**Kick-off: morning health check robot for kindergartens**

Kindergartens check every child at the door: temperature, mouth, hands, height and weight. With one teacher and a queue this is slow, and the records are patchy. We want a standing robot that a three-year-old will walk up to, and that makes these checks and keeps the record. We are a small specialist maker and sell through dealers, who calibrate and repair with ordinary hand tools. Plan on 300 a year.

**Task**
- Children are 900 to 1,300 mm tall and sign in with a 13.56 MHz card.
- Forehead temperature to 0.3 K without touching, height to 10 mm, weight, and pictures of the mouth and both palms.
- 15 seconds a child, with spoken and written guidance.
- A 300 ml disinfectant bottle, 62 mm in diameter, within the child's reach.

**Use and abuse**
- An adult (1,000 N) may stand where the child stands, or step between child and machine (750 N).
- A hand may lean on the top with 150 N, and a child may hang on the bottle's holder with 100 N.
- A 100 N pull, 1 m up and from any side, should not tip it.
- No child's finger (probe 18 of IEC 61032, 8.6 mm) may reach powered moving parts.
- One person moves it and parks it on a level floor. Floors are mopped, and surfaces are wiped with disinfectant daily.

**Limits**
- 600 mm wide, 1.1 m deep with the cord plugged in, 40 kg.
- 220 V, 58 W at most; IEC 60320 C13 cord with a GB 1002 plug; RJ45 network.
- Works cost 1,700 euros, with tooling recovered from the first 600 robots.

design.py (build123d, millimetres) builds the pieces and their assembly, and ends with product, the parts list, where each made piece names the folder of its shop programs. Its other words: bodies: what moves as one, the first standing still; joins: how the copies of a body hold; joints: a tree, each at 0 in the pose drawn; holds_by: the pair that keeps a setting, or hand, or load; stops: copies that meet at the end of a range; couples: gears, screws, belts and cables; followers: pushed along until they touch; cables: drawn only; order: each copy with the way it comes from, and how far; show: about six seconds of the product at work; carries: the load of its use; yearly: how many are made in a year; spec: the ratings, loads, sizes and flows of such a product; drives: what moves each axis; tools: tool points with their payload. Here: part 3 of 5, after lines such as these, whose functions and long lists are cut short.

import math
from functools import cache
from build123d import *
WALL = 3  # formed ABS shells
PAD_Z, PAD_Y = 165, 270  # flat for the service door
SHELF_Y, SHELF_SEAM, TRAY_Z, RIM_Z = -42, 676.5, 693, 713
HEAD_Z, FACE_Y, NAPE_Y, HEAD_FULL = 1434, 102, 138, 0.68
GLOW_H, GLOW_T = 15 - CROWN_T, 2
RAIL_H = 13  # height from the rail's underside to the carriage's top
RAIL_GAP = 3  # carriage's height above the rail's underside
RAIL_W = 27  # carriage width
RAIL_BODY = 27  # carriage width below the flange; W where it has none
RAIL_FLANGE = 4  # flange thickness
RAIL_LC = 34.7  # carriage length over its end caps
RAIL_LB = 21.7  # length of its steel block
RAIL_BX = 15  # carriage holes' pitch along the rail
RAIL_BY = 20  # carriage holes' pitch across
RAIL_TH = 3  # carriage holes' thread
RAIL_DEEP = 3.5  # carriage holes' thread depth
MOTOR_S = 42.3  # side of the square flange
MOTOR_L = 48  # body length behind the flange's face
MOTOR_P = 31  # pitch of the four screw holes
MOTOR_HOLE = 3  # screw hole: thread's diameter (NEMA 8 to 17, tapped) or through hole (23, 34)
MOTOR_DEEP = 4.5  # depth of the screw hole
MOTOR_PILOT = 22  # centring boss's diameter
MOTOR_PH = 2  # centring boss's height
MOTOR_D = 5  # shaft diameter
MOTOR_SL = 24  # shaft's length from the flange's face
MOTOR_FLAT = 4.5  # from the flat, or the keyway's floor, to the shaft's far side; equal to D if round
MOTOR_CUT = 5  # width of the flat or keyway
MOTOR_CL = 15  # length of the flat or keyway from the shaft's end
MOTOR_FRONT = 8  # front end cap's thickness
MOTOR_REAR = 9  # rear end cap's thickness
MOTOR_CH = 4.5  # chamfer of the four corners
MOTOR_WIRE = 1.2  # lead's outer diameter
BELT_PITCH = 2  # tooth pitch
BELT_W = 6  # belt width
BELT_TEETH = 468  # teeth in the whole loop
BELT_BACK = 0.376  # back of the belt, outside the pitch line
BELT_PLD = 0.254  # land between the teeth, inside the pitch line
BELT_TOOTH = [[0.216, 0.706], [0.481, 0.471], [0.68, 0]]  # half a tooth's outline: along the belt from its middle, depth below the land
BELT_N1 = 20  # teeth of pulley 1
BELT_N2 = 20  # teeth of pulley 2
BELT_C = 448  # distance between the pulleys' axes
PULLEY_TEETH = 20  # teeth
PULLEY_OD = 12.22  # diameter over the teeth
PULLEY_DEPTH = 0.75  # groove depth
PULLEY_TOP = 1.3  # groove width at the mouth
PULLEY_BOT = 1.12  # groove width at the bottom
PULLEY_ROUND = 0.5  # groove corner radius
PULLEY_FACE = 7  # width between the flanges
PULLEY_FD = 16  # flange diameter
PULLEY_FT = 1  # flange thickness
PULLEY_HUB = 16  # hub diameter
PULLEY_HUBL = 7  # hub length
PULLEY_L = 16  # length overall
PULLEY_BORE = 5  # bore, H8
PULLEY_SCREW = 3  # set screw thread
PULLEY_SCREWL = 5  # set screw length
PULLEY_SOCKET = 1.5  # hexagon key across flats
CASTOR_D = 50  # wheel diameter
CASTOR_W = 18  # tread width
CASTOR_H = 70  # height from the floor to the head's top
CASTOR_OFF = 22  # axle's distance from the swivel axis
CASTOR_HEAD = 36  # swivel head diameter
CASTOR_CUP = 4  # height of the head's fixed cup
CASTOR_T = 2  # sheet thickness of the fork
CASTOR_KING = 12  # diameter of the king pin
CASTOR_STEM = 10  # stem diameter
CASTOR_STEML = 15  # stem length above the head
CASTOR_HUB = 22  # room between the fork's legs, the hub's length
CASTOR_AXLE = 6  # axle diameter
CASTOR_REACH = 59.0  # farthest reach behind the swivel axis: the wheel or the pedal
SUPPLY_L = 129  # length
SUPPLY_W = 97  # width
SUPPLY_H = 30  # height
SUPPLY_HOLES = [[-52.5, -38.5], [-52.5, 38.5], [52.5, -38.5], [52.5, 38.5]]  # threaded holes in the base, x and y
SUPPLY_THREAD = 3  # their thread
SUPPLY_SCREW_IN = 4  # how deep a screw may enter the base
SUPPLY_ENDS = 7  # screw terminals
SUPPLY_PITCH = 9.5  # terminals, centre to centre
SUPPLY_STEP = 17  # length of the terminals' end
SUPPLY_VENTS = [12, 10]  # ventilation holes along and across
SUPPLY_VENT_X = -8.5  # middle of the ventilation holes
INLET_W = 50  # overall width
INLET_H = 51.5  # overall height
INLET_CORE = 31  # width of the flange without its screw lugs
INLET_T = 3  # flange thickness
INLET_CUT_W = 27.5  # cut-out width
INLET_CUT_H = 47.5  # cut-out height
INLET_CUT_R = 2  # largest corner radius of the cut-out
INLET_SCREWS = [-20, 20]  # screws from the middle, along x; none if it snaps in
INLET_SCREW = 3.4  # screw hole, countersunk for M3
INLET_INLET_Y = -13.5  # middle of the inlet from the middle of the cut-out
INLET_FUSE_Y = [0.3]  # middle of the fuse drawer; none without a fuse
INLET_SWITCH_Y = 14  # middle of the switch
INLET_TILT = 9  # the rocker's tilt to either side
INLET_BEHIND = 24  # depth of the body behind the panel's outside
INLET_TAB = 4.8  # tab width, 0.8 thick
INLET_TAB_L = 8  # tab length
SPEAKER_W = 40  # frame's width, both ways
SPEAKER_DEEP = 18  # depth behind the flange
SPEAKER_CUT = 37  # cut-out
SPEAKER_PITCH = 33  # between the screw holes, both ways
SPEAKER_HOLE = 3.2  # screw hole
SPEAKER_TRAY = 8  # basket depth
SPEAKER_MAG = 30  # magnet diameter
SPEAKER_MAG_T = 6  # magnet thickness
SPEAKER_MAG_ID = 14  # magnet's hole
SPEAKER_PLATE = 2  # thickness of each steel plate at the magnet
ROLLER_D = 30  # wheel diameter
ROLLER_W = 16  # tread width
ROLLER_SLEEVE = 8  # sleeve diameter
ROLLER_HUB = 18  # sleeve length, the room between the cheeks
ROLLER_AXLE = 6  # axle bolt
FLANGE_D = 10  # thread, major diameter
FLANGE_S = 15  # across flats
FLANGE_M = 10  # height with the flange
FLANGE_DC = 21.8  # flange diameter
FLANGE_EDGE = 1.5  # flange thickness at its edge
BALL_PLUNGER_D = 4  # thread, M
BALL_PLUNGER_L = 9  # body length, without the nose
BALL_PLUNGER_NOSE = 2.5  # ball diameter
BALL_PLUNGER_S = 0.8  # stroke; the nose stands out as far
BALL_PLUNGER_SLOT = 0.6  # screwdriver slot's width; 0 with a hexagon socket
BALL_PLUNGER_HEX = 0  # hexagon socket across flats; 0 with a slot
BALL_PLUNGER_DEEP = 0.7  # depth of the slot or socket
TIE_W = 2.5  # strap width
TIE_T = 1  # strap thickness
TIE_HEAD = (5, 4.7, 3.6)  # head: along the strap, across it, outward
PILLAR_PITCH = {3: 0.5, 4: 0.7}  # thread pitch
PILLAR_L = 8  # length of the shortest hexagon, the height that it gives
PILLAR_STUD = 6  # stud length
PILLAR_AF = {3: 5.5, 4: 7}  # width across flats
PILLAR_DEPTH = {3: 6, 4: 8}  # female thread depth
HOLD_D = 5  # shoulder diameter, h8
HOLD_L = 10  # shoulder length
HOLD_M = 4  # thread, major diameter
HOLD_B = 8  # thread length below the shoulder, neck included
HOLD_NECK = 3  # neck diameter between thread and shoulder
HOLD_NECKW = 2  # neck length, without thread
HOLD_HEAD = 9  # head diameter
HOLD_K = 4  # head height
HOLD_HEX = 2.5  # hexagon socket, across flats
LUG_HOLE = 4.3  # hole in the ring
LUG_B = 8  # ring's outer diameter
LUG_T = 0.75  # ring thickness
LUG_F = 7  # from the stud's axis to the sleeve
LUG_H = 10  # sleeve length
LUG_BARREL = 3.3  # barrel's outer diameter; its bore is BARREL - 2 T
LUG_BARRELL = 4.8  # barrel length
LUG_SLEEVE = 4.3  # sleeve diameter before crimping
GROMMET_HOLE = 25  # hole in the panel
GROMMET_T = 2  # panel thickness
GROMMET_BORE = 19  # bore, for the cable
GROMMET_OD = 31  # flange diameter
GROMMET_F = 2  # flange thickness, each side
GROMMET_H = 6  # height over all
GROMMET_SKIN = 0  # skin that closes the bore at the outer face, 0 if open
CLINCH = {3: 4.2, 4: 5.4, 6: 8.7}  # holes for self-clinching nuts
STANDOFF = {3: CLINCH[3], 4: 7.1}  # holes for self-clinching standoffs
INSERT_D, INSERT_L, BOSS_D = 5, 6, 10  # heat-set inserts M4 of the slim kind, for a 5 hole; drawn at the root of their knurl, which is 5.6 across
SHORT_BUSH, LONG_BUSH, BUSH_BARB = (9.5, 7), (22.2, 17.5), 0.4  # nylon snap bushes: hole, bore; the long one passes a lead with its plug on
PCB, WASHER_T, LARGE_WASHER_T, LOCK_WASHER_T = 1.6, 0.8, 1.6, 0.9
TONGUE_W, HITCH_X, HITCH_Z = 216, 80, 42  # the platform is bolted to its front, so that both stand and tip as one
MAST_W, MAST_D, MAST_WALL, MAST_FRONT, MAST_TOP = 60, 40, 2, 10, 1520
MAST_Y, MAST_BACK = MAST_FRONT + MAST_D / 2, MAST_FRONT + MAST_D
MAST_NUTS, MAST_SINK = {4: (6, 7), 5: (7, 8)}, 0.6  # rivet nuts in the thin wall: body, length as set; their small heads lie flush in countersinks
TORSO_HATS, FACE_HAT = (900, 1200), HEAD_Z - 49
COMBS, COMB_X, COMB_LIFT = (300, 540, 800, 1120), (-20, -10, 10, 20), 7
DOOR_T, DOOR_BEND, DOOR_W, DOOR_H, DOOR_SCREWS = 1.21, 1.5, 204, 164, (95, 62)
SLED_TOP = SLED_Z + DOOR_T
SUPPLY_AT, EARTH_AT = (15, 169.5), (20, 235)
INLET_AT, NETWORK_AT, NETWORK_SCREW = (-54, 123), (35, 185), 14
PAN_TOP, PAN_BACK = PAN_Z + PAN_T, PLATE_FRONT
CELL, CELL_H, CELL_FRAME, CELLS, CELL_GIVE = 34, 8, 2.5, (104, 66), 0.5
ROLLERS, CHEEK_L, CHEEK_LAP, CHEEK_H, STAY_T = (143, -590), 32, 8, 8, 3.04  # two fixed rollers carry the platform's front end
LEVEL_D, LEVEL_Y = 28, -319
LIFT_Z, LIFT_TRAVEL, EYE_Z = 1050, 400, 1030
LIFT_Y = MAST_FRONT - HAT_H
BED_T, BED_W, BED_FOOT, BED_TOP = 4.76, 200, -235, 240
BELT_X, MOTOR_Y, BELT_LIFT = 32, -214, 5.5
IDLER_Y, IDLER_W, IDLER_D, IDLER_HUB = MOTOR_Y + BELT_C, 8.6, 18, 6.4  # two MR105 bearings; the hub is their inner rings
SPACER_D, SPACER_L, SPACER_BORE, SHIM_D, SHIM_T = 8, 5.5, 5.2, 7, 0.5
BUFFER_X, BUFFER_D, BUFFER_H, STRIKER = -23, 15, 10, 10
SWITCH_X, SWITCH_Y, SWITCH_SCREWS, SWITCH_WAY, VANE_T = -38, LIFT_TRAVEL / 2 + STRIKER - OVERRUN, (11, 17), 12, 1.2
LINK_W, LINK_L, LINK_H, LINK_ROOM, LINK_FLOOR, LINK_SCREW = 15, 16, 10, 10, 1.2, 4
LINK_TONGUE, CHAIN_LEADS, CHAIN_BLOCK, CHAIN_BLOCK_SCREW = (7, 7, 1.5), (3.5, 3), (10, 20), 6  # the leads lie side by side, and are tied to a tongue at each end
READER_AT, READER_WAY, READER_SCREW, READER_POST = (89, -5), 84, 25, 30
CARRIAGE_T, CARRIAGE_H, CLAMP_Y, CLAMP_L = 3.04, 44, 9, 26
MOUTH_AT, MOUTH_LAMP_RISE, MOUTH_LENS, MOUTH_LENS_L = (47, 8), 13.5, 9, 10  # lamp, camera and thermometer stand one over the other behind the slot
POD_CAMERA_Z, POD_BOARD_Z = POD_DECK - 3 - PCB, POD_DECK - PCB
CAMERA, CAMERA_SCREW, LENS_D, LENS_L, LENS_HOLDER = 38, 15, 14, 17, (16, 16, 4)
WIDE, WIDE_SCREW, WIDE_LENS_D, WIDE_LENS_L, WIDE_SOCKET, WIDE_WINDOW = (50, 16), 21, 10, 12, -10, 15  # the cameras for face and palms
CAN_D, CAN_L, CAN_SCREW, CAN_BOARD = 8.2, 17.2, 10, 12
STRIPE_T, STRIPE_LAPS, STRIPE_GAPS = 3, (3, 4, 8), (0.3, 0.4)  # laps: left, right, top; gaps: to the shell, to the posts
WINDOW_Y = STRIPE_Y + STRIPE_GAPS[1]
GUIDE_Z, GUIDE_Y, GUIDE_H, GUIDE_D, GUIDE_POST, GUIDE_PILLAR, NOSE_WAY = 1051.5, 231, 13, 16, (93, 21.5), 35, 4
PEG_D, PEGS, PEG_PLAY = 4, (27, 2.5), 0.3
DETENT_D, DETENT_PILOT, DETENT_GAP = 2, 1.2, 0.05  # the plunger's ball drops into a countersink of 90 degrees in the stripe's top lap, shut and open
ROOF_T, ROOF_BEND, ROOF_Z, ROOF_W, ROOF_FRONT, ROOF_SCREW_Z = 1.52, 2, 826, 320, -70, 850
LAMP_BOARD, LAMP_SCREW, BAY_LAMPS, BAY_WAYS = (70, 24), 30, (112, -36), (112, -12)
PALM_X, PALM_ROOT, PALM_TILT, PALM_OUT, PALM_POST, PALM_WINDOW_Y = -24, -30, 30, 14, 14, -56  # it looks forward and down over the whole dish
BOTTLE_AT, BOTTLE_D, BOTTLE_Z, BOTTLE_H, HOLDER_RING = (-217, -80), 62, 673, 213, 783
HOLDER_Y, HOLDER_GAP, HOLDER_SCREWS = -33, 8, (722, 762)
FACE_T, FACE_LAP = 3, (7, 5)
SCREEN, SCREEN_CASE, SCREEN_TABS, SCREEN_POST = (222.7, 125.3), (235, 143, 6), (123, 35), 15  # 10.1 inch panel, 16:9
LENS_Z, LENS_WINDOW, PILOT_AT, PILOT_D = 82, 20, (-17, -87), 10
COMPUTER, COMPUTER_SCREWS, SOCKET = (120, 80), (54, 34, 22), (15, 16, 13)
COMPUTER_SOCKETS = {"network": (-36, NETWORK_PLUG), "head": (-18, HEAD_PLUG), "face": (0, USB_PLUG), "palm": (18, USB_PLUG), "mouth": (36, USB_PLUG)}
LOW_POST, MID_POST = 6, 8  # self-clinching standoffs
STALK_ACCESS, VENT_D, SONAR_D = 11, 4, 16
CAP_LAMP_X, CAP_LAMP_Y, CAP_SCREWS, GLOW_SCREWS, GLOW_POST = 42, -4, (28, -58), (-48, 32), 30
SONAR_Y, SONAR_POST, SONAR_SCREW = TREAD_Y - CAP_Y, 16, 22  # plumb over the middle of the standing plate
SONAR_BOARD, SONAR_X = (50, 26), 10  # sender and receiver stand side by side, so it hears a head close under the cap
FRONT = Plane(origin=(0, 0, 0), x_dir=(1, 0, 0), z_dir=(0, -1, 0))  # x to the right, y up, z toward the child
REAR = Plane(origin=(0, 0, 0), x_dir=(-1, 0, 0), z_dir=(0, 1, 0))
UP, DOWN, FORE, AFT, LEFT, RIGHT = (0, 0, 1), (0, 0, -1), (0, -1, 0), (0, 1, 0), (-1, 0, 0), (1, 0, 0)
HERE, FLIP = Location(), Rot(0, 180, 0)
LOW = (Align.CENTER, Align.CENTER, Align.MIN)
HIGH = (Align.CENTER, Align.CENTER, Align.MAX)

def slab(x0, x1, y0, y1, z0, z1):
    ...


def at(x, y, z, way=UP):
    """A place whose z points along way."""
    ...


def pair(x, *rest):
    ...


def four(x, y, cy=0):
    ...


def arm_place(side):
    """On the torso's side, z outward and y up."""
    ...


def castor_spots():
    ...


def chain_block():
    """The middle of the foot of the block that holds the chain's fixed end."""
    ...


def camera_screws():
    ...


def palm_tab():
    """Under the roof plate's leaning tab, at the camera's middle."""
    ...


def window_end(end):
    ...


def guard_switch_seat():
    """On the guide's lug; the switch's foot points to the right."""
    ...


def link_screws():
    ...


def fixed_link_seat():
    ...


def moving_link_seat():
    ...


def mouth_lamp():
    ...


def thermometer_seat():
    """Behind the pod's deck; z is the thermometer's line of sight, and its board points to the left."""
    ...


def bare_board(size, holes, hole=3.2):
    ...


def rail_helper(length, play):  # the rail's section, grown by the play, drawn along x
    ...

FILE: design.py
def make_rail_block():
    with BuildPart() as carriage:
        with Locations((0, 0, RAIL_H)):
            Box(RAIL_LB, RAIL_BODY, RAIL_H - RAIL_GAP, align=(Align.CENTER, Align.CENTER, Align.MAX))
            Box(RAIL_LB, RAIL_W, RAIL_FLANGE, align=(Align.CENTER, Align.CENTER, Align.MAX))
        chamfer(carriage.edges().filter_by(Axis.X).group_by(Axis.Z)[-1], RAIL_H * 0.02)
        with Locations((0, 0, RAIL_GAP)):  # the plastic end caps, a little smaller than the block
            Box(RAIL_LC, RAIL_BODY * 0.97, (RAIL_H - RAIL_GAP) * 0.95, align=(Align.CENTER, Align.CENTER, Align.MIN))
        with Locations((RAIL_LC / 2 - RAIL_H * 0.04, 0, RAIL_GAP), (RAIL_H * 0.04 - RAIL_LC / 2, 0, RAIL_GAP)):  # the line between cap and end seal
            Box(0.3, RAIL_W, RAIL_H, align=(Align.CENTER, Align.CENTER, Align.MIN), mode=Mode.SUBTRACT)
            Box(0.3, RAIL_BODY * 0.94, (RAIL_H - RAIL_GAP) * 0.92, align=(Align.CENTER, Align.CENTER, Align.MIN))
        add(rail_helper(RAIL_LC, 0.15), mode=Mode.SUBTRACT)
        with Locations((0, 0, RAIL_H - RAIL_DEEP / 2)):
            with GridLocations(RAIL_BX, RAIL_BY, 2, 2):
                Cylinder(RAIL_TH / 2, RAIL_DEEP, mode=Mode.SUBTRACT)
    return carriage.part


def motor_helper(top, tall):
    """A length of the body behind the flange, with its four corners chamfered."""
    with BuildPart() as block:
        with Locations((0, 0, top - tall / 2)):
            Box(MOTOR_S, MOTOR_S, tall)
        chamfer(block.edges().filter_by(Axis.Z), MOTOR_CH)
    return block.part

def make_motor_caps():
    with BuildPart() as caps:
        with Locations((0, 0, -MOTOR_FRONT / 2)):
            Box(MOTOR_S, MOTOR_S, MOTOR_FRONT)
        chamfer(caps.edges().filter_by(Axis.Z), MOTOR_CH)
        with Locations((0, 0, MOTOR_PH / 2)):
            Cylinder(MOTOR_PILOT / 2, MOTOR_PH)
        with Locations((0, 0, MOTOR_PH)):
            Hole(MOTOR_D / 2 + 0.1, MOTOR_PH + MOTOR_FRONT - 1)
            CounterBoreHole(MOTOR_D / 2 + 0.1, MOTOR_D * 0.9, 0.6, MOTOR_PH + 1)  # shallow recess in front of the bearing
        with Locations(*[(x, y, 0) for x in (-MOTOR_P / 2, MOTOR_P / 2) for y in (-MOTOR_P / 2, MOTOR_P / 2)]):
            Hole(MOTOR_HOLE / 2, MOTOR_DEEP)
        add(motor_helper(MOTOR_REAR - MOTOR_L, MOTOR_REAR))
        with Locations((0, -MOTOR_S / 2, MOTOR_REAR * 0.6 - MOTOR_L)):
            Box(4 * MOTOR_WIRE + 1.5, 4, MOTOR_WIRE + 1.5, mode=Mode.SUBTRACT)  # where the leads come out
        with Locations(*[(x, y, -MOTOR_L + 0.6) for x in (-MOTOR_P / 2, MOTOR_P / 2) for y in (-MOTOR_P / 2, MOTOR_P / 2)]):
            Cylinder((MOTOR_S - MOTOR_P) / 4, 1.2, mode=Mode.SUBTRACT)  # the case screws' heads lie in these
    return caps.part


def make_motor_stator():
    return motor_helper(-MOTOR_FRONT, MOTOR_L - MOTOR_FRONT - MOTOR_REAR)


def make_motor_shaft():
    low = 1.2 - MOTOR_FRONT
    with BuildPart() as shaft:
        with Locations((0, 0, (MOTOR_SL + low) / 2)):
            Cylinder(MOTOR_D / 2, MOTOR_SL - low)
        chamfer(shaft.edges().group_by(Axis.Z)[-1], 0.06 * MOTOR_D)
        if MOTOR_FLAT < MOTOR_D:
            with Locations((0, MOTOR_FLAT - MOTOR_D / 2, MOTOR_SL - MOTOR_CL / 2)):
                Box(MOTOR_CUT, MOTOR_D, MOTOR_CL, align=(Align.CENTER, Align.MIN, Align.CENTER), mode=Mode.SUBTRACT)
    return shaft.part


def make_motor_leads():
    with BuildPart() as leads:  # the first 12 mm of about 300
        with Locations(*[Location((k * MOTOR_WIRE * 1.05, -MOTOR_S / 2 - 5, MOTOR_REAR * 0.6 - MOTOR_L), (90, 0, 0)) for k in (-1.5, -0.5, 0.5, 1.5)]):
            Cylinder(MOTOR_WIRE / 2, 14)
    return leads.part


def belt_helper(s, h):
    # the point that lies s along the loop, clockwise from the top of pulley 1, and h outside the pitch line
    r1, r2 = BELT_N1 * BELT_PITCH / (2 * math.pi), BELT_N2 * BELT_PITCH / (2 * math.pi)
    a = math.asin((r1 - r2) / BELT_C)
    run = BELT_C * math.cos(a)
    if s < run:  # upper run
        return (r1 + h) * math.sin(a) + s * math.cos(a), (r1 + h) * math.cos(a) - s * math.sin(a)
    s -= run
    if s < r2 * (math.pi - 2 * a):  # round pulley 2
        t = math.pi / 2 - a - s / r2
        return BELT_C + (r2 + h) * math.cos(t), (r2 + h) * math.sin(t)
    s -= r2 * (math.pi - 2 * a)
    if s < run:  # lower run
        return BELT_C + (r2 + h) * math.sin(a) - s * math.cos(a), -(r2 + h) * math.cos(a) - s * math.sin(a)
    t = a - math.pi / 2 - (s - run) / r1  # round pulley 1
    return (r1 + h) * math.cos(t), (r1 + h) * math.sin(t)


def make_belt():
    half = [(u, -BELT_PLD - depth) for u, depth in BELT_TOOTH]
    inside = [belt_helper((k + 0.5) * BELT_PITCH + u, h) for k in range(BELT_TEETH) for u, h in [(-u, h) for u, h in half[::-1]] + half]
    a = math.asin((BELT_N1 - BELT_N2) * BELT_PITCH / (2 * math.pi * BELT_C))
    r1, r2 = [n * BELT_PITCH / (2 * math.pi) + BELT_BACK for n in (BELT_N1, BELT_N2)]
    top1, top2 = (r1 * math.sin(a), r1 * math.cos(a)), (BELT_C + r2 * math.sin(a), r2 * math.cos(a))
    with BuildPart() as belt:
        with BuildLine(Plane.XY.offset(-BELT_W / 2)) as back:  # the smooth back
            Line(top1, top2)
            ThreePointArc(top2, (BELT_C + r2, 0), (top2[0], -top2[1]))
            Line((top2[0], -top2[1]), (top1[0], -top1[1]))
            ThreePointArc((top1[0], -top1[1]), (-r1, 0), top1)
        extrude(Face(back.wire(), [Wire.make_polygon([(x, y, -BELT_W / 2) for x, y in inside])]), amount=BELT_W, dir=(0, 0, 1))
    return belt.part


def make_pulley():
    with BuildSketch() as groove:
        Polygon((0.3, PULLEY_TOP / 2), (-PULLEY_DEPTH, PULLEY_BOT / 2), (-PULLEY_DEPTH, -PULLEY_BOT / 2), (0.3, -PULLEY_TOP / 2), align=None)
        fillet(groove.vertices().sort_by(Axis.X)[:2], PULLEY_ROUND)
    with BuildPart() as pulley:
        with Locations((0, 0, PULLEY_HUBL)):
            Cylinder(PULLEY_OD / 2 - PULLEY_DEPTH - 0.4, PULLEY_L - PULLEY_HUBL, align=(Align.CENTER, Align.CENTER, Align.MIN))
        with Locations((0, 0, PULLEY_HUBL), (0, 0, PULLEY_L - PULLEY_FT)):
            Cylinder(PULLEY_FD / 2, PULLEY_FT, align=(Align.CENTER, Align.CENTER, Align.MIN))
        Cylinder(PULLEY_HUB / 2, PULLEY_HUBL, align=(Align.CENTER, Align.CENTER, Align.MIN))
        Cylinder(PULLEY_BORE / 2, 3 * PULLEY_L, mode=Mode.SUBTRACT)
        for turn in (0, 90):  # threaded holes for the set screws
            with Locations(Location((0, 0, PULLEY_HUBL / 2), (0, 0, turn)) * Location((0, 0, 0), (0, 90, 0))):
                Cylinder(PULLEY_SCREW / 2 + 0.03, PULLEY_HUB, align=(Align.CENTER, Align.CENTER, Align.MIN), mode=Mode.SUBTRACT)
        with BuildSketch(Plane.XY.offset(PULLEY_HUBL + PULLEY_FT)):
            Circle(PULLEY_OD / 2)
            Circle(PULLEY_OD / 2 - PULLEY_DEPTH - 0.4, mode=Mode.SUBTRACT)
            with PolarLocations(PULLEY_OD / 2, PULLEY_TEETH):
                add(groove.sketch, mode=Mode.SUBTRACT)
        extrude(amount=PULLEY_FACE)
    return pulley.part


def make_pulley_set_screws():
    with BuildPart() as screws:
        for turn, start in ((0, PULLEY_BORE / 2), (90, MOTOR_FLAT - MOTOR_D / 2)):  # one bears on the shaft, the other on its flat
            with BuildSketch(Plane(Location((0, 0, PULLEY_HUBL / 2), (0, 0, turn)) * Location((start, 0, 0), (0, 90, 0)))):
                Circle(PULLEY_SCREW / 2)
            extrude(amount=PULLEY_SCREWL)
            with BuildSketch(Plane(Location((0, 0, PULLEY_HUBL / 2), (0, 0, turn)) * Location((start + PULLEY_SCREWL, 0, 0), (0, 90, 0)))):
                RegularPolygon(PULLEY_SOCKET / 2, 6, major_radius=False)
            extrude(amount=-PULLEY_SCREWL / 2, mode=Mode.SUBTRACT)
    return screws.part


def make_castor_head():
    down = (Align.CENTER, Align.CENTER, Align.MAX)
    with BuildPart() as head:
        Cylinder(CASTOR_HEAD / 2, CASTOR_CUP, align=down)
        fillet(head.edges().sort_by(Axis.Z)[-1], CASTOR_CUP * 0.5)
        Cylinder(CASTOR_KING / 2, CASTOR_CUP + CASTOR_T + 2.4, align=down)
        with Locations((0, 0, -CASTOR_CUP - CASTOR_T - 0.4)):
            Cylinder(CASTOR_KING / 2 + 2.5, 2, align=down)  # the king pin's riveted end, under the fork
        Cylinder(CASTOR_STEM / 2, CASTOR_STEML, align=(Align.CENTER, Align.CENTER, Align.MIN))
        chamfer(head.edges().sort_by(Axis.Z)[-1], 1)
    return head.part


def make_castor_fork(brake=True):
    top = -CASTOR_CUP - 0.2
    axle = CASTOR_D / 2 - CASTOR_H
    with BuildPart() as fork:
        with BuildSketch(Plane.XY.offset(top)):
            Circle(CASTOR_HEAD / 2)
            Rectangle(CASTOR_HEAD * 0.7, CASTOR_HUB + 2 * CASTOR_T)
        extrude(amount=-CASTOR_T)
        for s in (-1, 1):  # the legs trail back to the axle
            with BuildSketch(Plane.XZ.offset(s * (CASTOR_HUB + CASTOR_T) / 2)):
                with Locations((0, top - CASTOR_T / 2)):
                    Rectangle(CASTOR_HEAD * 0.7, CASTOR_T)
                with Locations((CASTOR_OFF, axle)):
                    Circle(CASTOR_AXLE * 1.3)
                make_hull()
            extrude(amount=CASTOR_T / 2, both=True)
        if brake:
            with BuildSketch(Plane.XZ):
                with Locations((CASTOR_OFF, axle)):
                    Circle(CASTOR_D / 2 + 4.5)
                    Circle(CASTOR_D / 2 + 2, mode=Mode.SUBTRACT)
                    with Locations((0, CASTOR_D / 2)):
                        Rectangle(CASTOR_D * 0.54, CASTOR_D * 0.3, mode=Mode.INTERSECT)
                with Locations((CASTOR_REACH, axle + CASTOR_D * 0.42 + 1.5)):
                    Rectangle(CASTOR_REACH - CASTOR_OFF - CASTOR_D * 0.25, 3, align=(Align.MAX, Align.MIN))
            extrude(amount=CASTOR_HUB / 2, both=True)
        with Locations(Location((CASTOR_OFF, 0, axle), (90, 0, 0))):
            Cylinder(CASTOR_AXLE / 2, CASTOR_HUB + 2 * CASTOR_T)
            Cylinder(CASTOR_AXLE * 0.85, CASTOR_HUB + 2 * CASTOR_T + CASTOR_AXLE * 0.8)  # axle heads
            Cylinder(CASTOR_AXLE * 0.85, CASTOR_HUB, mode=Mode.SUBTRACT)
            Cylinder(CASTOR_AXLE / 2, CASTOR_HUB)
        Cylinder(CASTOR_KING / 2 + 0.1, 2 * (CASTOR_CUP + CASTOR_T + 0.2), mode=Mode.SUBTRACT)
    return fork.part


def make_castor_wheel():
    with BuildPart() as wheel:
        with Locations(Location((CASTOR_OFF, 0, CASTOR_D / 2 - CASTOR_H), (90, 0, 0))):
            Cylinder(CASTOR_D / 2, CASTOR_W)
            fillet(wheel.edges().filter_by(GeomType.CIRCLE), CASTOR_W * 0.2)
            Cylinder(CASTOR_D * 0.37, CASTOR_W, mode=Mode.SUBTRACT)
            Cylinder(CASTOR_D * 0.37, CASTOR_W * 0.5)  # the wheel's web, set in from the tread
            Cylinder(CASTOR_AXLE * 1.15, CASTOR_HUB - 0.4)
            Cylinder(CASTOR_AXLE / 2 + 0.1, CASTOR_HUB, mode=Mode.SUBTRACT)
    return wheel.part


def make_supply():
    edge = SUPPLY_L / 2 - SUPPLY_STEP  # the cover ends here, the terminals begin
    side = -SUPPLY_W / 2 + 3 + SUPPLY_ENDS * SUPPLY_PITCH / 2  # middle of the terminals
    low = Align.CENTER, Align.CENTER, Align.MIN
    with BuildPart() as supply:
        with Locations((-SUPPLY_STEP / 2, 0, 0)):
            Box(SUPPLY_L - SUPPLY_STEP, SUPPLY_W, SUPPLY_H, align=low)
        Box(SUPPLY_L, SUPPLY_W, SUPPLY_SCREW_IN + 2, align=low)
        with Locations((edge + SUPPLY_STEP / 2 - 1, side, 0)):
            Box(SUPPLY_STEP - 2, SUPPLY_ENDS * SUPPLY_PITCH + 1.5, SUPPLY_H - 13, align=low)
        with Locations(*[(edge + SUPPLY_STEP / 2 - 1, side + (k - SUPPLY_ENDS / 2) * SUPPLY_PITCH, 0) for k in range(SUPPLY_ENDS + 1)]):
            Box(SUPPLY_STEP - 2, 1.5, SUPPLY_H - 5, align=low)
        with Locations(*[(edge + SUPPLY_STEP / 2, side + (k + 0.5 - SUPPLY_ENDS / 2) * SUPPLY_PITCH, SUPPLY_H - 13) for k in range(SUPPLY_ENDS)]):
            Cylinder(SUPPLY_PITCH * 0.35, 2.5, align=low)  # terminal screws
        with Locations(*[(edge + SUPPLY_STEP / 2, side + (k + 0.5 - SUPPLY_ENDS / 2) * SUPPLY_PITCH, SUPPLY_H - 10.5) for k in range(SUPPLY_ENDS)]):
            Box(SUPPLY_PITCH * 0.6, 1, 1.6, mode=Mode.SUBTRACT)
        with Locations(Location((edge, SUPPLY_W / 2 - 5, SUPPLY_H / 2), (0, 90, 0))):
            Cylinder(2.5, 4, align=low)  # trims the output voltage
        with Locations((SUPPLY_VENT_X, 0, SUPPLY_H)):
            with GridLocations(8, 8, *SUPPLY_VENTS):
                Cylinder(2.5, 2, mode=Mode.SUBTRACT)
        with Locations(*[(x, y, 0) for x, y in SUPPLY_HOLES]):
            Cylinder(SUPPLY_THREAD / 2, SUPPLY_SCREW_IN, align=low, mode=Mode.SUBTRACT)
    return supply.part


def make_supply_terminal_cover():
    edge = SUPPLY_L / 2 - SUPPLY_STEP
    with BuildPart() as cover:
        with Locations((edge + 0.3, -SUPPLY_W / 2 + 3 + SUPPLY_ENDS * SUPPLY_PITCH / 2, SUPPLY_H - 0.5)):
            Box(SUPPLY_STEP - 0.3, SUPPLY_ENDS * SUPPLY_PITCH + 1.5, 1.2, align=(Align.MIN, Align.CENTER, Align.MAX))
        with Locations((SUPPLY_L / 2, -SUPPLY_W / 2 + 3 + SUPPLY_ENDS * SUPPLY_PITCH / 2, SUPPLY_H - 0.5)):
            Box(1.2, SUPPLY_ENDS * SUPPLY_PITCH + 1.5, 7, align=(Align.MAX, Align.CENTER, Align.MAX))
    return cover.part


def make_inlet():
    floor = INLET_T - 16.5  # the pins stand on it
    with BuildPart() as inlet:
        with BuildSketch():
            RectangleRounded(INLET_CORE, INLET_H, 2)
            for x in INLET_SCREWS:
                with Locations((x, 0)):
                    Circle(INLET_W / 2 - abs(x))
            make_hull()
        extrude(amount=INLET_T)
        with BuildSketch():
            RectangleRounded(INLET_CUT_W - 0.4, INLET_CUT_H - 0.4, INLET_CUT_R + 0.3)
        extrude(amount=-INLET_BEHIND)
        with BuildSketch(Plane.XY.offset(INLET_T)):
            with Locations((0, INLET_INLET_Y)):
                Polygon((-12.3, -8.3), (12.3, -8.3), (12.3, 3.3), (7.3, 8.3), (-7.3, 8.3), (-12.3, 3.3), align=None)
        extrude(amount=-16.5, mode=Mode.SUBTRACT)
        with Locations((-7, INLET_INLET_Y - 2, floor - 0.5), (7, INLET_INLET_Y - 2, floor - 0.5), (0, INLET_INLET_Y + 2, floor - 0.5)):
            Box(2, 4, 15.5, align=(Align.CENTER, Align.CENTER, Align.MIN))
        with Locations((-7, INLET_INLET_Y - 2, -INLET_BEHIND), (7, INLET_INLET_Y - 2, -INLET_BEHIND), (0, INLET_INLET_Y + 2, -INLET_BEHIND), *[(x, INLET_SWITCH_Y + y, -INLET_BEHIND) for x in (-4, 4) for y in (-3.5, 3.5)]):
            Box(0.8, INLET_TAB, 2 * INLET_TAB_L)
        with Locations((0, INLET_SWITCH_Y, INLET_T)):
            Box(19.2, 13, 18, mode=Mode.SUBTRACT)  # the rocker's well
        for x in INLET_SCREWS:
            with Locations((x, 0, INLET_T)):
                CounterSinkHole(INLET_SCREW / 2, 3.4, counter_sink_angle=90)
        for y in INLET_FUSE_Y:
            with BuildSketch(Plane.XY.offset(INLET_T)):
                with Locations((0, y)):
                    Rectangle(24, 8)
                    Rectangle(23, 7, mode=Mode.SUBTRACT)
                with Locations((0, y - 3)):
                    Rectangle(7, 2)  # notch to pull the drawer out
            extrude(amount=-1.5, mode=Mode.SUBTRACT)
    return inlet.part


def make_inlet_rocker():
    with BuildPart() as rocker:
        with BuildSketch(Plane.XZ):
            Polygon((-8.8, 3.2), (0, 1.8), (8.8, 3.2), (8.2, -3), (-8.2, -3), align=None)
        extrude(amount=6.3, both=True)
    return rocker.part.moved(Location((0, INLET_SWITCH_Y, INLET_T - 1), (0, -INLET_TILT, 0)))


def make_speaker_frame():
    a, b = SPEAKER_CUT / 2 - 1.5, min(SPEAKER_MAG / 2 + 3, SPEAKER_CUT / 2 - 2)
    with BuildPart() as frame:
        with BuildSketch(Plane.XZ):  # 0.8 mm sheet, pressed to a bowl
            with BuildLine():
                Polyline((0, -SPEAKER_TRAY), (b, -SPEAKER_TRAY), (a + 0.9, 0), (a + 0.9, 0.8), (a, 0.8), (b - 0.9, -SPEAKER_TRAY + 0.8), (0, -SPEAKER_TRAY + 0.8), close=True)
            make_face()
        revolve(axis=Axis.Z)
        with PolarLocations((a + b) / 2, 4):
            with Locations((0, 0, -SPEAKER_TRAY * 0.48)):
                Box(12, SPEAKER_CUT * 0.42, SPEAKER_TRAY * 0.5, mode=Mode.SUBTRACT)  # windows behind the cone
        with BuildSketch():
            with BuildSketch(mode=Mode.PRIVATE) as rounds:
                Circle(SPEAKER_W / 2)
                with GridLocations(SPEAKER_PITCH, SPEAKER_PITCH, 2, 2):
                    Circle(SPEAKER_HOLE)
            make_hull(rounds.sketch.edges())
            Circle(a, mode=Mode.SUBTRACT)
            with GridLocations(SPEAKER_PITCH, SPEAKER_PITCH, 2, 2):
                Circle(SPEAKER_HOLE / 2, mode=Mode.SUBTRACT)
        extrude(amount=0.8)
        with Locations((0, 0, -SPEAKER_TRAY), (0, 0, -SPEAKER_TRAY - SPEAKER_PLATE - SPEAKER_MAG_T)):
            Cylinder(SPEAKER_MAG / 2 - 1, SPEAKER_PLATE, align=(Align.CENTER, Align.CENTER, Align.MAX))
        with Locations((0, 0, -SPEAKER_TRAY)):
            Cylinder(SPEAKER_MAG_ID / 2 - 2, SPEAKER_DEEP - SPEAKER_TRAY, align=(Align.CENTER, Align.CENTER, Align.MAX))  # the pole
    return frame.part


def make_speaker_magnet():
    with BuildPart() as magnet:
        with Locations((0, 0, -SPEAKER_TRAY - SPEAKER_PLATE)):
            Cylinder(SPEAKER_MAG / 2, SPEAKER_MAG_T, align=(Align.CENTER, Align.CENTER, Align.MAX))
            Cylinder(SPEAKER_MAG_ID / 2, SPEAKER_MAG_T, align=(Align.CENTER, Align.CENTER, Align.MAX), mode=Mode.SUBTRACT)
        chamfer(magnet.edges().filter_by(GeomType.CIRCLE), 0.5)
    return magnet.part


def make_speaker_cone():
    a, c, low, roll = SPEAKER_CUT / 2 - 1.5, SPEAKER_MAG_ID / 2 - 1.4, -SPEAKER_TRAY + 2.5, 0.08 * SPEAKER_W
    with BuildPart() as cone:
        with BuildSketch(Plane.XZ):  # edge, half-round roll, cone and dust cap: one curve drawn twice, 0.4 mm apart
            with BuildLine():
                for z in (0.8, 1.2):
                    Line((a + 1.5, z), (a - 0.5, z))
                    ThreePointArc((a - 0.5, z), (a - 0.5 - roll / 2, z + 0.35 * roll), (a - 0.5 - roll, z))
                    Line((a - 0.5 - roll, z), (c, low + z))
                    ThreePointArc((c, low + z), (c / 2, low + z + 0.26 * c), (0, low + z + 0.35 * c))
                Line((a + 1.5, 0.8), (a + 1.5, 1.2))
                Line((0, low + 0.35 * c + 0.8), (0, low + 0.35 * c + 1.2))
            make_face()
        revolve(axis=Axis.Z)
        with BuildSketch(Plane.XY.offset(0.8)):  # the card ring that holds the edge down
            Circle(SPEAKER_W / 2 - 0.5)
            Circle(a + 0.5, mode=Mode.SUBTRACT)
            with GridLocations(SPEAKER_PITCH, SPEAKER_PITCH, 2, 2):
                Circle(SPEAKER_HOLE, mode=Mode.SUBTRACT)
        extrude(amount=1.2)
    return cone.part


def make_speaker_terminals():
    inner = SPEAKER_MAG / 2 - 0.9
    long = min(SPEAKER_CUT / 2 - 0.8, SPEAKER_MAG / 2 + 8) - inner  # so that the tags pass the cut-out
    with BuildPart() as terminals:
        with Locations((0, -inner, -SPEAKER_TRAY)):
            Box(10, 2.8, 1, align=(Align.CENTER, Align.MAX, Align.MAX))  # fibre board under the bowl's floor
        with Locations((-3, -inner, -SPEAKER_TRAY - 1), (3, -inner, -SPEAKER_TRAY - 1)):
            Box(2.4, long, 0.5, align=(Align.CENTER, Align.MAX, Align.MAX))
    return terminals.part


def make_roller_wheel():
    with BuildPart() as wheel:
        Cylinder(ROLLER_D / 2, ROLLER_W)
        fillet(wheel.edges().filter_by(GeomType.CIRCLE), 2)
        Cylinder(ROLLER_SLEEVE / 2 + 2, ROLLER_HUB - 0.6)
        Hole(ROLLER_SLEEVE / 2 + 0.05)
    return wheel.part


def make_roller_sleeve():
    with BuildPart() as sleeve:
        Cylinder(ROLLER_SLEEVE / 2, ROLLER_HUB)
        Hole(ROLLER_AXLE / 2 + 0.05)
    return sleeve.part


def make_flange_nut():
    with BuildPart() as nut:
        with BuildSketch():
            RegularPolygon(FLANGE_S / 2, 6, major_radius=False)
        extrude(amount=FLANGE_M)
        Cylinder(FLANGE_DC / 2, FLANGE_EDGE, align=LOW)
        with Locations((0, 0, FLANGE_EDGE)):
            Cone(FLANGE_DC / 2, FLANGE_S / 2 - 0.1, 0.22 * (FLANGE_DC - FLANGE_S), align=LOW)
        Hole(FLANGE_D / 2)
    return nut.part


def make_lock_washer():
    """DIN 127 B for M4, drawn flat as it is when tight."""
    with BuildPart() as washer:
        Cylinder(3.8, LOCK_WASHER_T, align=LOW)
        Hole(2.05)
        Box(4, 0.5, LOCK_WASHER_T, align=(Align.MIN, Align.CENTER, Align.MIN), mode=Mode.SUBTRACT)
    return washer.part


def make_mast_nut(d):
    """A rivet nut with a small countersunk head, which is set flush on z = 0."""
    body, length = MAST_NUTS[d]
    with BuildPart() as nut:
        Cylinder(body / 2 - 0.02, length, align=HIGH)
        chamfer(nut.edges().sort_by(Axis.Z)[0], 0.4)
        Cone(body / 2 - 0.02, body / 2 - 0.02 + MAST_SINK, MAST_SINK, align=HIGH)
        Hole(d / 2)
    return nut.part


def make_pillar(length, d=3):
    across, pitch = PILLAR_AF[d], PILLAR_PITCH[d]
    with BuildPart() as standoff:
        Cylinder(0.59 * across, length, align=LOW)
        chamfer(standoff.edges().filter_by(GeomType.CIRCLE), 0.08 * across)  # turned ends, which cut the hexagon's corners
        with BuildSketch():
            RegularPolygon(across / 2, 6, major_radius=False, rotation=30)
        extrude(amount=length, mode=Mode.INTERSECT)
        with Locations((0, 0, length)):
            Cylinder(d / 2, PILLAR_DEPTH[d], align=HIGH, mode=Mode.SUBTRACT)  # female thread, at its major diameter
        Cylinder(d / 2 - 0.65 * pitch, 1.5 * pitch, align=HIGH)  # undercut
        with Locations((0, 0, -1.5 * pitch)):
            Cylinder(d / 2, PILLAR_STUD - 1.5 * pitch, align=HIGH)  # stud
        chamfer(standoff.edges().group_by(Axis.Z)[0], 0.6 * pitch)
    return standoff.part


def make_lug_terminal():
    with BuildPart() as terminal:
        with BuildSketch():
            Circle(LUG_B / 2)
            with Locations((LUG_F / 2 - 0.1, 0)):
                Rectangle(LUG_F - 0.2, 0.85 * LUG_BARREL)  # the neck, which runs into the barrel
            Circle(LUG_HOLE / 2, mode=Mode.SUBTRACT)
        extrude(amount=LUG_T)
        with BuildSketch(Plane.YZ.offset(LUG_F - 0.8)):
            with Locations((0, LUG_BARREL / 2)):
                Circle(LUG_BARREL / 2)
                Circle(LUG_BARREL / 2 - LUG_T, mode=Mode.SUBTRACT)
        extrude(amount=LUG_BARRELL)
    return terminal.part


def make_lug_sleeve():
    with BuildPart() as sleeve:
        with BuildSketch(Plane.YZ.offset(LUG_F)):
            with Locations((0, LUG_BARREL / 2)):
                Circle(LUG_SLEEVE / 2)
                Circle(LUG_BARREL / 2 + 0.03, mode=Mode.SUBTRACT)
        extrude(amount=LUG_H)
        fillet(sleeve.edges().filter_by(GeomType.CIRCLE).group_by(Axis.X)[-1].sort_by(SortBy.RADIUS)[-1], 0.2)
    return sleeve.part


def make_grommet():
    with BuildPart() as grommet:
        with Locations((0, 0, GROMMET_F / 2), (0, 0, -GROMMET_T - GROMMET_F / 2)):
            Cylinder(GROMMET_OD / 2, GROMMET_F)
        fillet(grommet.edges(), 0.4 * GROMMET_F)
        with Locations((0, 0, -GROMMET_T / 2)):
            Cylinder(GROMMET_HOLE / 2, GROMMET_T)  # the groove that the panel sits in
        with Locations((0, 0, GROMMET_F - GROMMET_SKIN)):
            Cylinder(GROMMET_BORE / 2, GROMMET_H - GROMMET_SKIN, align=(Align.CENTER, Align.CENTER, Align.MAX), mode=Mode.SUBTRACT)
        rims = grommet.edges().filter_by(GeomType.CIRCLE).filter_by(lambda e: abs(e.radius - GROMMET_BORE / 2) < 0.01).sort_by(Axis.Z)
        fillet(rims[:1] if GROMMET_SKIN else rims, 0.2 * GROMMET_F)
    return grommet.part


def make_idler():
    with BuildPart() as idler:
        Cylinder(PULLEY_OD / 2, IDLER_W)
        with PolarLocations(PULLEY_OD / 2, PULLEY_TEETH):
            Box(2 * PULLEY_DEPTH, PULLEY_TOP, PULLEY_FACE, mode=Mode.SUBTRACT)
        with Locations((0, 0, PULLEY_FACE / 2), Pos(0, 0, -PULLEY_FACE / 2) * FLIP):
            Cylinder(IDLER_D / 2, (IDLER_W - PULLEY_FACE) / 2, align=LOW)
        with Locations((0, 0, IDLER_W / 2), Pos(0, 0, -IDLER_W / 2) * FLIP):
            CounterBoreHole(IDLER_HUB / 2 + 0.03, 4.4, 0.25)  # the bearings' shields lie below their rings
    return idler.part


def make_idler_shim():
    """Bears on the inner ring only."""
    with BuildPart() as shim:
        Cylinder(SHIM_D / 2, SHIM_T, align=LOW)
        Hole(2.55)
    return shim.part


def make_idler_hub():
    """The inner rings of the idler's two ball bearings."""
    with BuildPart() as hub:
        Cylinder(IDLER_HUB / 2, IDLER_W)
        Hole(2.52)
    return hub.part


def make_buffer():
    with BuildPart() as buffer:
        Cylinder(BUFFER_D / 2, BUFFER_H, align=LOW)
        fillet(buffer.edges().sort_by(Axis.Z)[-1], 1)
        with Locations((0, 0, BUFFER_H)):
            CounterBoreHole(1.6, 3.2, BUFFER_H - 4)
    return buffer.part


def make_bush(size, panel):
    """Four barbed fingers close as it goes in, and open behind the panel."""
    hole, bore = size[0] / 2, size[1] / 2
    body, grip = hole - 0.1, -panel - 0.05
    with BuildPart() as bush:
        with BuildSketch(Plane.XZ):
            Polygon((bore, 1.2), (bore, grip - 2.5), (body - 0.2, grip - 2.5), (hole + BUSH_BARB, grip), (body, grip), (body, 0), (body + 1.3, 0), (body + 1.3, 1.2), align=None)
        revolve(axis=Axis.Z)
        with PolarLocations(0, 2, angular_range=180):
            Box(4 * hole, 1.2, 3 - grip, align=HIGH, mode=Mode.SUBTRACT)
    return bush.part


def make_optical_switch():
    with BuildPart() as switch:
        add(slab(-6, 6, -3.2, SWITCH_SCREWS[1] + 3.5, 0, 2))
        Box(12, 6.4, 11, align=LOW)
        with Locations((0, 0, 3.5)):
            Box(3, 7, 8, align=LOW, mode=Mode.SUBTRACT)
        with Locations(*[(0, y) for y in SWITCH_SCREWS]):
            Hole(1.6)
    return switch.part


def tongue_top():
    """From an end link's underside to the leads that lie on its tongue."""
    return (LINK_H - CHAIN_LEADS[0]) / 2


def make_chain_end():
    """An end link of the drag chain; its screws go through its floor, and its tongue takes a cable tie."""
    wide, length, thick = LINK_TONGUE
    with BuildPart() as link:
        Box(LINK_W, LINK_L, LINK_H, align=LOW)
        with Locations((0, 0, LINK_FLOOR)):
            Box(LINK_ROOM, LINK_L, LINK_H, align=LOW, mode=Mode.SUBTRACT)
        add(slab(-wide / 2, wide / 2, LINK_L / 2 - 1.5, LINK_L / 2, 0, tongue_top()))
        with BuildSketch(Plane.XY.offset(tongue_top())):
            with Locations((0, LINK_L / 2)):
                Rectangle(wide, length, align=(Align.CENTER, Align.MIN))
            with Locations((0, LINK_L / 2 + length)):
                Rectangle(LINK_ROOM, 1.5, align=(Align.CENTER, Align.MAX))
        extrude(amount=-thick)
        with Locations(*link_screws()):
            Hole(1.2)
    return link.part


def make_cable_tie():
    """Drawn closed round an end link's tongue (under z = 0) and both leads, with its tail cut off."""
    wide, high = LINK_TONGUE[0], LINK_TONGUE[2] + CHAIN_LEADS[0]
    with BuildPart() as tie:
        with BuildSketch(Plane.XZ):
            with Locations((0, high / 2 - LINK_TONGUE[2])):
                RectangleRounded(wide + 2 * TIE_T, high + 2 * TIE_T, TIE_T)
                Rectangle(wide, high, mode=Mode.SUBTRACT)
        extrude(amount=TIE_W / 2, both=True)
        with Locations((0, 0, CHAIN_LEADS[0])):
            Box(*TIE_HEAD, align=LOW)
    return tie.part


def make_ball_plunger_body():
    r = BALL_PLUNGER_NOSE / 2
    lip = 0.12 * r
    mouth = math.sqrt(r * r - max(0, r - BALL_PLUNGER_S - lip) ** 2) + 0.02
    with BuildPart() as body:
        with Locations((0, 0, -BALL_PLUNGER_L / 2)):
            Cylinder(BALL_PLUNGER_D / 2, BALL_PLUNGER_L)
        chamfer(body.edges().filter_by(GeomType.CIRCLE), 0.08 * BALL_PLUNGER_D)
        with Locations((0, 0, -lip / 2)):
            Cylinder(mouth, lip, mode=Mode.SUBTRACT)  # rolled in, keeps the ball
        with Locations((0, 0, -lip - 0.3 * BALL_PLUNGER_L)):
            Cylinder(r + 0.05, 0.6 * BALL_PLUNGER_L, mode=Mode.SUBTRACT)  # room for the spring
        if BALL_PLUNGER_SLOT:
            with Locations((0, 0, BALL_PLUNGER_DEEP / 2 - BALL_PLUNGER_L)):
                Box(2 * BALL_PLUNGER_D, BALL_PLUNGER_SLOT, BALL_PLUNGER_DEEP, mode=Mode.SUBTRACT)
        else:
            with BuildSketch(Plane.XY.offset(-BALL_PLUNGER_L)):
                RegularPolygon(BALL_PLUNGER_HEX / 2, 6, major_radius=False)
            extrude(amount=BALL_PLUNGER_DEEP, mode=Mode.SUBTRACT)
    return body.part


def make_ball_plunger_ball():
    with BuildPart() as ball:
        with Locations((0, 0, BALL_PLUNGER_S - BALL_PLUNGER_NOSE / 2)):
            Sphere(BALL_PLUNGER_NOSE / 2)
    return ball.part


def make_camera():
    """38 mm camera board with an M12 lens; it looks along z."""
    with BuildPart() as camera:
        with BuildSketch():
            RectangleRounded(CAMERA, CAMERA, 2)
            with Locations(*camera_screws()):
                Circle(1.6, mode=Mode.SUBTRACT)
        extrude(amount=PCB)
        with Locations((0, 0, PCB)):
            Box(*LENS_HOLDER, align=LOW)
            Cylinder(LENS_D / 2, LENS_L, align=LOW)
        with Locations((0, 0, PCB + LENS_L)):
            CounterSinkHole(2, 5, 2.5, counter_sink_angle=120)
        with Locations((-CAMERA_SCREW, 6, 0)):
            Box(5, 9, 3, align=HIGH)  # its socket
    return camera.part


def make_wide_camera():
    """Narrow camera board with a wide lens; it looks along z."""
    with BuildPart() as camera:
        add(bare_board(WIDE, pair(WIDE_SCREW, 0)))
        with Locations((0, 0, PCB)):
            Box(12, 12, 3, align=LOW)
            Cylinder(WIDE_LENS_D / 2, WIDE_LENS_L, align=LOW)
        with Locations((0, 0, PCB + WIDE_LENS_L)):
            CounterSinkHole(1.5, 4, 1.5, counter_sink_angle=140)
        with Locations((WIDE_SOCKET, -WIDE[1] / 2, 0)):
            Box(9, 5, 3, align=(Align.CENTER, Align.MIN, Align.MAX))  # its socket
    return camera.part


def make_thermometer():
    """TO-39 can with the lens tube that narrows its view, on a small board."""
    with BuildPart() as module:
        with BuildSketch():
            with Locations((0, CAN_SCREW / 2)):
                RectangleRounded(CAN_BOARD, CAN_BOARD + CAN_SCREW, 2)
            with Locations((0, CAN_SCREW)):
                Circle(1.2, mode=Mode.SUBTRACT)
        extrude(amount=-PCB)
        Cylinder(CAN_D / 2 + 0.45, 0.6, align=LOW)
        Cylinder(CAN_D / 2, CAN_L, align=LOW)
        with Locations((0, 0, CAN_L)):
            Hole(2.75, 0.5)
        with Locations((-CAN_BOARD / 2, 0, -PCB)):
            Box(5, 7, 3, align=(Align.MIN, Align.CENTER, Align.MAX))  # its socket
    return module.part


def make_lamp_lens():
    """Stands on the board, over its LED."""
    with BuildPart() as lens:
        Cylinder(MOUTH_LENS / 2, MOUTH_LENS_L, align=LOW)
        Cylinder(2.9, 2, align=LOW, mode=Mode.SUBTRACT)
    return lens.part


def make_card_reader():
    with BuildPart() as reader:
        with BuildSketch():
            RectangleRounded(40, 60, 3)
            with Locations((0, -READER_SCREW), (0, READER_SCREW)):
                Circle(1.6, mode=Mode.SUBTRACT)
        extrude(amount=PCB)
        with Locations((0, 0, PCB)):
            Box(36, 40, 2.5, align=LOW)  # aerial on its ferrite sheet
        Box(10, 5, 5, align=HIGH)
    return reader.part


def make_screen():
    """z = 0 is the back of its case."""
    with BuildPart() as screen:
        Box(*SCREEN_CASE, align=LOW)
        with BuildSketch():
            with Locations(*four(SCREEN_TABS[0] - 2, SCREEN_TABS[1])):
                RectangleRounded(13, 10, 3)
            with Locations(*four(*SCREEN_TABS)):
                Circle(1.6, mode=Mode.SUBTRACT)
        extrude(amount=1)
        with BuildSketch(Plane.XY.offset(SCREEN_CASE[2])):
            RectangleRounded(*SCREEN, 1)
        extrude(amount=FACE_T)
        with Locations((90, 0, 0)):
            Box(8, 30, 3, align=HIGH)  # its socket
    return screen.part


def socket_mouth(name):
    """On the computer's lower edge; z points into the socket."""
    return Plane((COMPUTER_SOCKETS[name][0], -COMPUTER[1] / 2, PCB + SOCKET[2] / 2), (1, 0, 0), (0, 1, 0)).location


def make_plug(nose, grip):
    """Its grip comes up to the socket's mouth at z = 0."""
    with BuildPart() as plug:
        Box(*grip, align=HIGH)
        chamfer(plug.edges().group_by(Axis.Z)[0], 1.2)
        Box(*nose, align=LOW)
        chamfer(plug.edges().group_by(Axis.Z)[-1], 0.3)
    return plug.part

def make_computer():
    with BuildPart() as computer:
        add(bare_board(COMPUTER, four(*COMPUTER_SCREWS[:2])))
        with Locations((0, 0, PCB)):
            Box(40, 40, 3, align=LOW)
            with GridLocations(4.8, 1, 9, 1):
                Box(1.6, 40, 14, align=LOW)  # heat sink
            with Locations(*[(x, (SOCKET[1] - COMPUTER[1]) / 2) for x, _ in COMPUTER_SOCKETS.values()]):
                Box(*SOCKET, align=LOW)  # network, supply and USB sockets
            with Locations(*[(x, y) for x, in pair(COMPUTER[0] / 2 - 4) for y in (-12, 12)]):
                Box(6, 16, 7, align=LOW)  # screen, loudspeakers and lamp
        for name, (_, (nose, _)) in COMPUTER_SOCKETS.items():
            with Locations(socket_mouth(name)):
                Box(nose[0], nose[1] - 0.04, nose[2] + 0.5, align=LOW, mode=Mode.SUBTRACT)  # its springs grip the plug
    return computer.part


def make_pilot_lamp():
    with BuildPart() as lamp:
        Cylinder(PILOT_D / 2, FACE_T + 1.5, align=LOW)
        fillet(lamp.edges().sort_by(Axis.Z)[-1], 1.4)
        Cylinder(PILOT_D / 2 + 1, 1.5, align=HIGH)
    return lamp.part


def make_height_sensor():
    with BuildPart() as sensor:
        add(bare_board(SONAR_BOARD, pair(SONAR_SCREW, 0)))
        with Locations(*pair(SONAR_X, 0)):
            Cylinder(SONAR_D / 2, GLOW_POST + GLOW_T - SONAR_POST, align=LOW)
            with Locations((0, 0, GLOW_POST + GLOW_T - SONAR_POST)):
                Hole(6.5, 0.6)
        with Locations((9, 9, 0)):
            Box(10, 6, 5, align=HIGH)
    return sensor.part


def make_network_socket():
    """RJ45 panel socket; z = 0 lies on the panel's back."""
    with BuildPart() as socket:
        Box(2 * NETWORK_SCREW + 8, 20, 6, align=HIGH)
        Box(20, 20, 30, align=HIGH)
        Box(16.4, 14.4, DOOR_T, align=LOW)
        Box(11.8, 8.4, 28, mode=Mode.SUBTRACT)
        with Locations(*pair(NETWORK_SCREW, 0)):
            Hole(1.5, 6)
    return socket.part


def make_cord_socket():
    """IEC 60320 C13 connector; z = 0 is the inlet's face."""
    with BuildPart() as socket:
        with BuildSketch():
            Polygon((-12, -8), (12, -8), (12, 3.1), (7.1, 8), (-7.1, 8), (-12, 3.1), align=None)
            with Locations((-7, -2), (7, -2), (0, 2)):
                Rectangle(2.1, 4.4, mode=Mode.SUBTRACT)
        extrude(amount=-16)
        with BuildSketch():
            RectangleRounded(26, 18, 3)
        extrude(amount=28, taper=6)
        Cylinder(5, 42, align=LOW)
    return socket.part


def make_cord_plug():
    """GB 1002 plug, 10 A; it lies on its side, and the cord leaves along x."""
    with BuildPart() as plug:
        with BuildSketch():
            RectangleRounded(24, 34, 5)
        extrude(amount=30)
        with Locations(at(12, 0, 15, RIGHT)):
            Cone(6, 4.5, 20, align=LOW)
        for y, z, turn, length in ((0, 24, 0, 21), (-6.8, 10, 30, 18), (6.8, 10, -30, 18)):
            with Locations(Location((-12, y, z), (turn, 0, 0))):
                Box(length, 1.5, 6.4, align=(Align.MAX, Align.CENTER, Align.CENTER))
    return plug.part


def make_cell_frame():
    with BuildPart() as frame:
        with BuildSketch():
            RectangleRounded(CELL, CELL, 4)
            RectangleRounded(CELL - 8, CELL - 8, 2, mode=Mode.SUBTRACT)
        extrude(amount=CELL_FRAME)
    return frame.part


def make_cell_tongue():
    """The gauged tongue with its bridge and load button."""
    with BuildPart() as tongue:
        with BuildSketch():
            RectangleRounded(CELL - 8.2, CELL - 8.2, 2)
            with Locations(*pair(6, 2)):
                SlotOverall(18, 2, rotation=90, mode=Mode.SUBTRACT)
        extrude(amount=CELL_FRAME)
        Box(22, 9, CELL_H - 3, align=LOW)
        Cylinder(3.5, CELL_H, align=LOW)
    return tongue.part


def make_hold_screw():
    with BuildPart() as screw:
        with Locations((0, 0, HOLD_L)):
            Cylinder(HOLD_HEAD / 2, HOLD_K, align=LOW)
        chamfer(screw.edges().group_by(Axis.Z)[-1], 0.4)
        with BuildSketch(Plane.XY.offset(HOLD_L + HOLD_K)):
            RegularPolygon(HOLD_HEX / 2, 6, major_radius=False)
        extrude(amount=-HOLD_K / 2, mode=Mode.SUBTRACT)
        Cylinder(HOLD_D / 2, HOLD_L, align=LOW)
        Cylinder(HOLD_NECK / 2, HOLD_NECKW, align=HIGH)
        with Locations((0, 0, -HOLD_NECKW)):
            Cylinder(HOLD_M / 2, HOLD_B - HOLD_NECKW, align=HIGH)
        chamfer(screw.edges().group_by(Axis.Z)[0], 0.4)
    return screw.part


def make_level():
    with BuildPart() as level:
        Cylinder(LEVEL_D / 2, 1.5, align=LOW)
        chamfer(level.edges().sort_by(Axis.Z)[-1], 0.7)
        Cylinder(LEVEL_D / 2 - 1.6, 9, align=HIGH)
        with Locations((0, 0, 1.5)):
            Hole(LEVEL_D / 2 - 4, 0.5)
    return level.part


def make_holder_spacer():
    with BuildPart() as spacer:
        Cylinder(6, HOLDER_GAP, align=HIGH)
        Hole(2.15)
    return spacer.part


def make_bottle():
    with BuildPart() as bottle:
        with BuildSketch(Plane.XZ):
            Polygon((0, 0), (BOTTLE_D / 2, 0), (BOTTLE_D / 2, 116), (22, 123), (22, 135), (0, 135), align=None)
            fillet(vertices().group_by(Axis.X)[-1], 4)
        revolve(axis=Axis.Z)
        with Locations((0, 0, 135)):
            Cylinder(12, 24, align=LOW)
            Cylinder(8, 62, align=LOW)  # the spray pump
    return bottle.part


def make_bottle_cap():
    with BuildPart() as cap:
        with Locations((0, 0, 135)):
            Cone(21, 18, BOTTLE_H - 135, align=LOW)
            fillet(cap.edges().sort_by(Axis.Z)[-1], 4)
            Cone(20, 17, BOTTLE_H - 138, align=LOW, mode=Mode.SUBTRACT)
    return cap.part


# ---------------------------------------------------------------- standard fasteners
HEADS = {  # head diameter, head height, key or recess
    "ISO4762": {3: (5.5, 3, 2.5), 6: (10, 6, 5), 8: (13, 8, 6)},
    "ISO7380": {3: (5.7, 1.65, 2), 4: (7.6, 2.2, 2.5), 5: (9.5, 2.75, 3), 6: (10.5, 3.3, 4)},
    "ISO10642": {3: (6.7, 1.86, 2), 4: (8.96, 2.48, 2.5)},
    "TAPPING": {2.2: (4.2, 1.83, 2), 2.9: (5.5, 2.41, 3)},
}
NUTS = {5: (8, 4.7), 6: (10, 5.2), 8: (13, 6.8)}  # ISO 7040: across flats, height of the hexagon
NYLON_COLLARS = {5: (7.5, 6.2), 6: (9.4, 7), 8: (12.2, 9.2)}  # diameter, height over all
WASHERS = {4: (4.3, 9, WASHER_T), 6: (6.4, 12, LARGE_WASHER_T)}  # bore, outside, thickness
CLINCH_NUTS = {3: (6.3, 1.5), 4: (7.9, 2), 6: (11, 4)}


@cache
def make_fastener(name):
    kind, size = name.split()
    d, length = (*map(float, size.lstrip("M").split("x")), 0)[:2]
    with BuildPart() as part:
        if kind in HEADS:
            across, high, key = HEADS[kind][d]
            Cylinder(d / 2, length, align=HIGH)
            if kind == "TAPPING":
                chamfer(part.edges().sort_by(Axis.Z)[0], 0.35 * d)
            else:
                chamfer(part.edges().sort_by(Axis.Z)[0], 0.12 * d)
            if kind == "ISO10642":
                Cone(d / 2, across / 2, high, align=HIGH)
            else:
                Cylinder(across / 2, high, align=LOW)
                fillet(part.edges().sort_by(Axis.Z)[-1], high * {"ISO4762": 0.1, "ISO7380": 0.84, "TAPPING": 0.5}[kind])
            with BuildSketch(Plane.XY.offset(high * (kind != "ISO10642"))):
                if kind == "TAPPING":
                    Rectangle(key, key / 4)
                    Rectangle(key / 4, key)
                else:
                    RegularPolygon(key / 2, 6, major_radius=False)
            extrude(amount=-0.6 * high, mode=Mode.SUBTRACT)
        else:
            if kind == "ISO7040":
                with BuildSketch():
                    RegularPolygon(NUTS[d][0] / 2, 6, major_radius=False)
                extrude(amount=NUTS[d][1])
                Cylinder(NYLON_COLLARS[d][0] / 2, NYLON_COLLARS[d][1], align=LOW)
                chamfer(part.edges().sort_by(Axis.Z)[-1], 0.11 * d)
            elif kind == "ISO7089":
                Cylinder(WASHERS[d][1] / 2, WASHERS[d][2], align=LOW)
                Hole(WASHERS[d][0] / 2)
            elif kind == "CLINCH":
                Cylinder(CLINCH_NUTS[d][0] / 2, CLINCH_NUTS[d][1], align=LOW)
                Cylinder(CLINCH[d] / 2, 0.9, align=HIGH)
            elif kind == "STANDOFF":
                Cylinder(STANDOFF[d] / 2, length, align=LOW)
            else:
                Cylinder(INSERT_D / 2, length, align=HIGH)
            Hole(d / 2)
    return part.part


# ---------------------------------------------------------------- where things stand
SHELF = Pos(0, SHELF_Y, 0)
PANEL = Pos(0, PAD_Y - WALL, 0) * REAR.location
DOOR = PANEL * Pos(0, 0, WALL)
INLET = DOOR * Pos(-INLET_AT[0], INLET_AT[1], DOOR_T) * Rot(0, 0, -90)
NETWORK = DOOR * Pos(-NETWORK_AT[0], NETWORK_AT[1])
SUPPLY = Pos(*SUPPLY_AT, SLED_TOP) * Rot(0, 0, 180)
LUGS = [Pos(*EARTH_AT, SLED_TOP + WASHER_T + k * LUG_T) * Rot(0, 0, 195 - 45 * k) for k in (0, 1)]
CASTORS = [Pos(x, y, CASTOR_H) * Rot(0, 0, 90) for x, y in castor_spots()]
AXLES = [at(x, y, ROLLER_D / 2, (math.copysign(1, x), 0, 0)) for x, y in pair(*ROLLERS)]
HITCH = Pos(0, PAN_BACK, HITCH_Z) * REAR.location
HATS = [Pos(0, MAST_FRONT, z) * FRONT.location for z in (*TORSO_HATS, FACE_HAT)] + [Pos(0, MAST_BACK, z) * REAR.location for z in (*TORSO_HATS, HEAD_Z)]
COMB_PLACES = [Pos(0, MAST_BACK, z) * REAR.location for z in COMBS]
LIFT = Pos(0, LIFT_Y, LIFT_Z) * FRONT.location
MOTOR = LIFT * Pos(BELT_X, MOTOR_Y) * Rot(0, 0, 180)
HALF_TOOTH = Rot(0, 0, 180 / PULLEY_TEETH)
PULLEY = MOTOR * HALF_TOOTH * Pos(0, 0, BED_T + BELT_LIFT + PULLEY_HUBL + PULLEY_FT + PULLEY_FACE / 2) * FLIP
IDLER = LIFT * Pos(BELT_X, IDLER_Y)
CONTROL = LIFT * Pos(0, 0, -PILLAR_L) * FLIP
CAR = LIFT * Pos(0, EYE_Z - LIFT_Z, BED_T + RAIL_H)
POD = CAR * Pos(0, 0, CARRIAGE_T)
ANCHOR = LIFT * Pos(*chain_block(), BED_T)
CHAIN_ENDS = [ANCHOR * fixed_link_seat(), POD * moving_link_seat()]
MOUTH_CAMERA, POD_LAMP = POD * Pos(*MOUTH_AT, POD_CAMERA_Z), POD * mouth_lamp() * Pos(0, 0, POD_BOARD_Z)
THERMOMETER = POD * thermometer_seat()
WINDOW = Pos(0, WINDOW_Y, GUIDE_Z) * FRONT.location
GUIDE, SILL = window_end(1), window_end(-1)
PLUNGER, OPEN_SWITCH = GUIDE * Pos(0, PEGS[1], STRIPE_GAPS[1] - DETENT_GAP), GUIDE * guard_switch_seat()
ARMS = [arm_place(side) for side in (-1, 1)]
ROOF_TOP = ROOF_Z + ROOF_T
BAY_BOARDS = [Pos(x, y, ROOF_TOP - LOW_POST) * FLIP for x, y in pair(*BAY_LAMPS)]
PALM_CAMERA = Pos(0, 0, ROOF_Z) * palm_tab() * Pos(0, 0, PALM_POST - ROOF_T)
HEAD = Pos(0, LIFT_Y, HEAD_Z) * FRONT.location
FACE = HEAD * Pos(0, 0, FACE_Y - WALL - FACE_T + LIFT_Y)
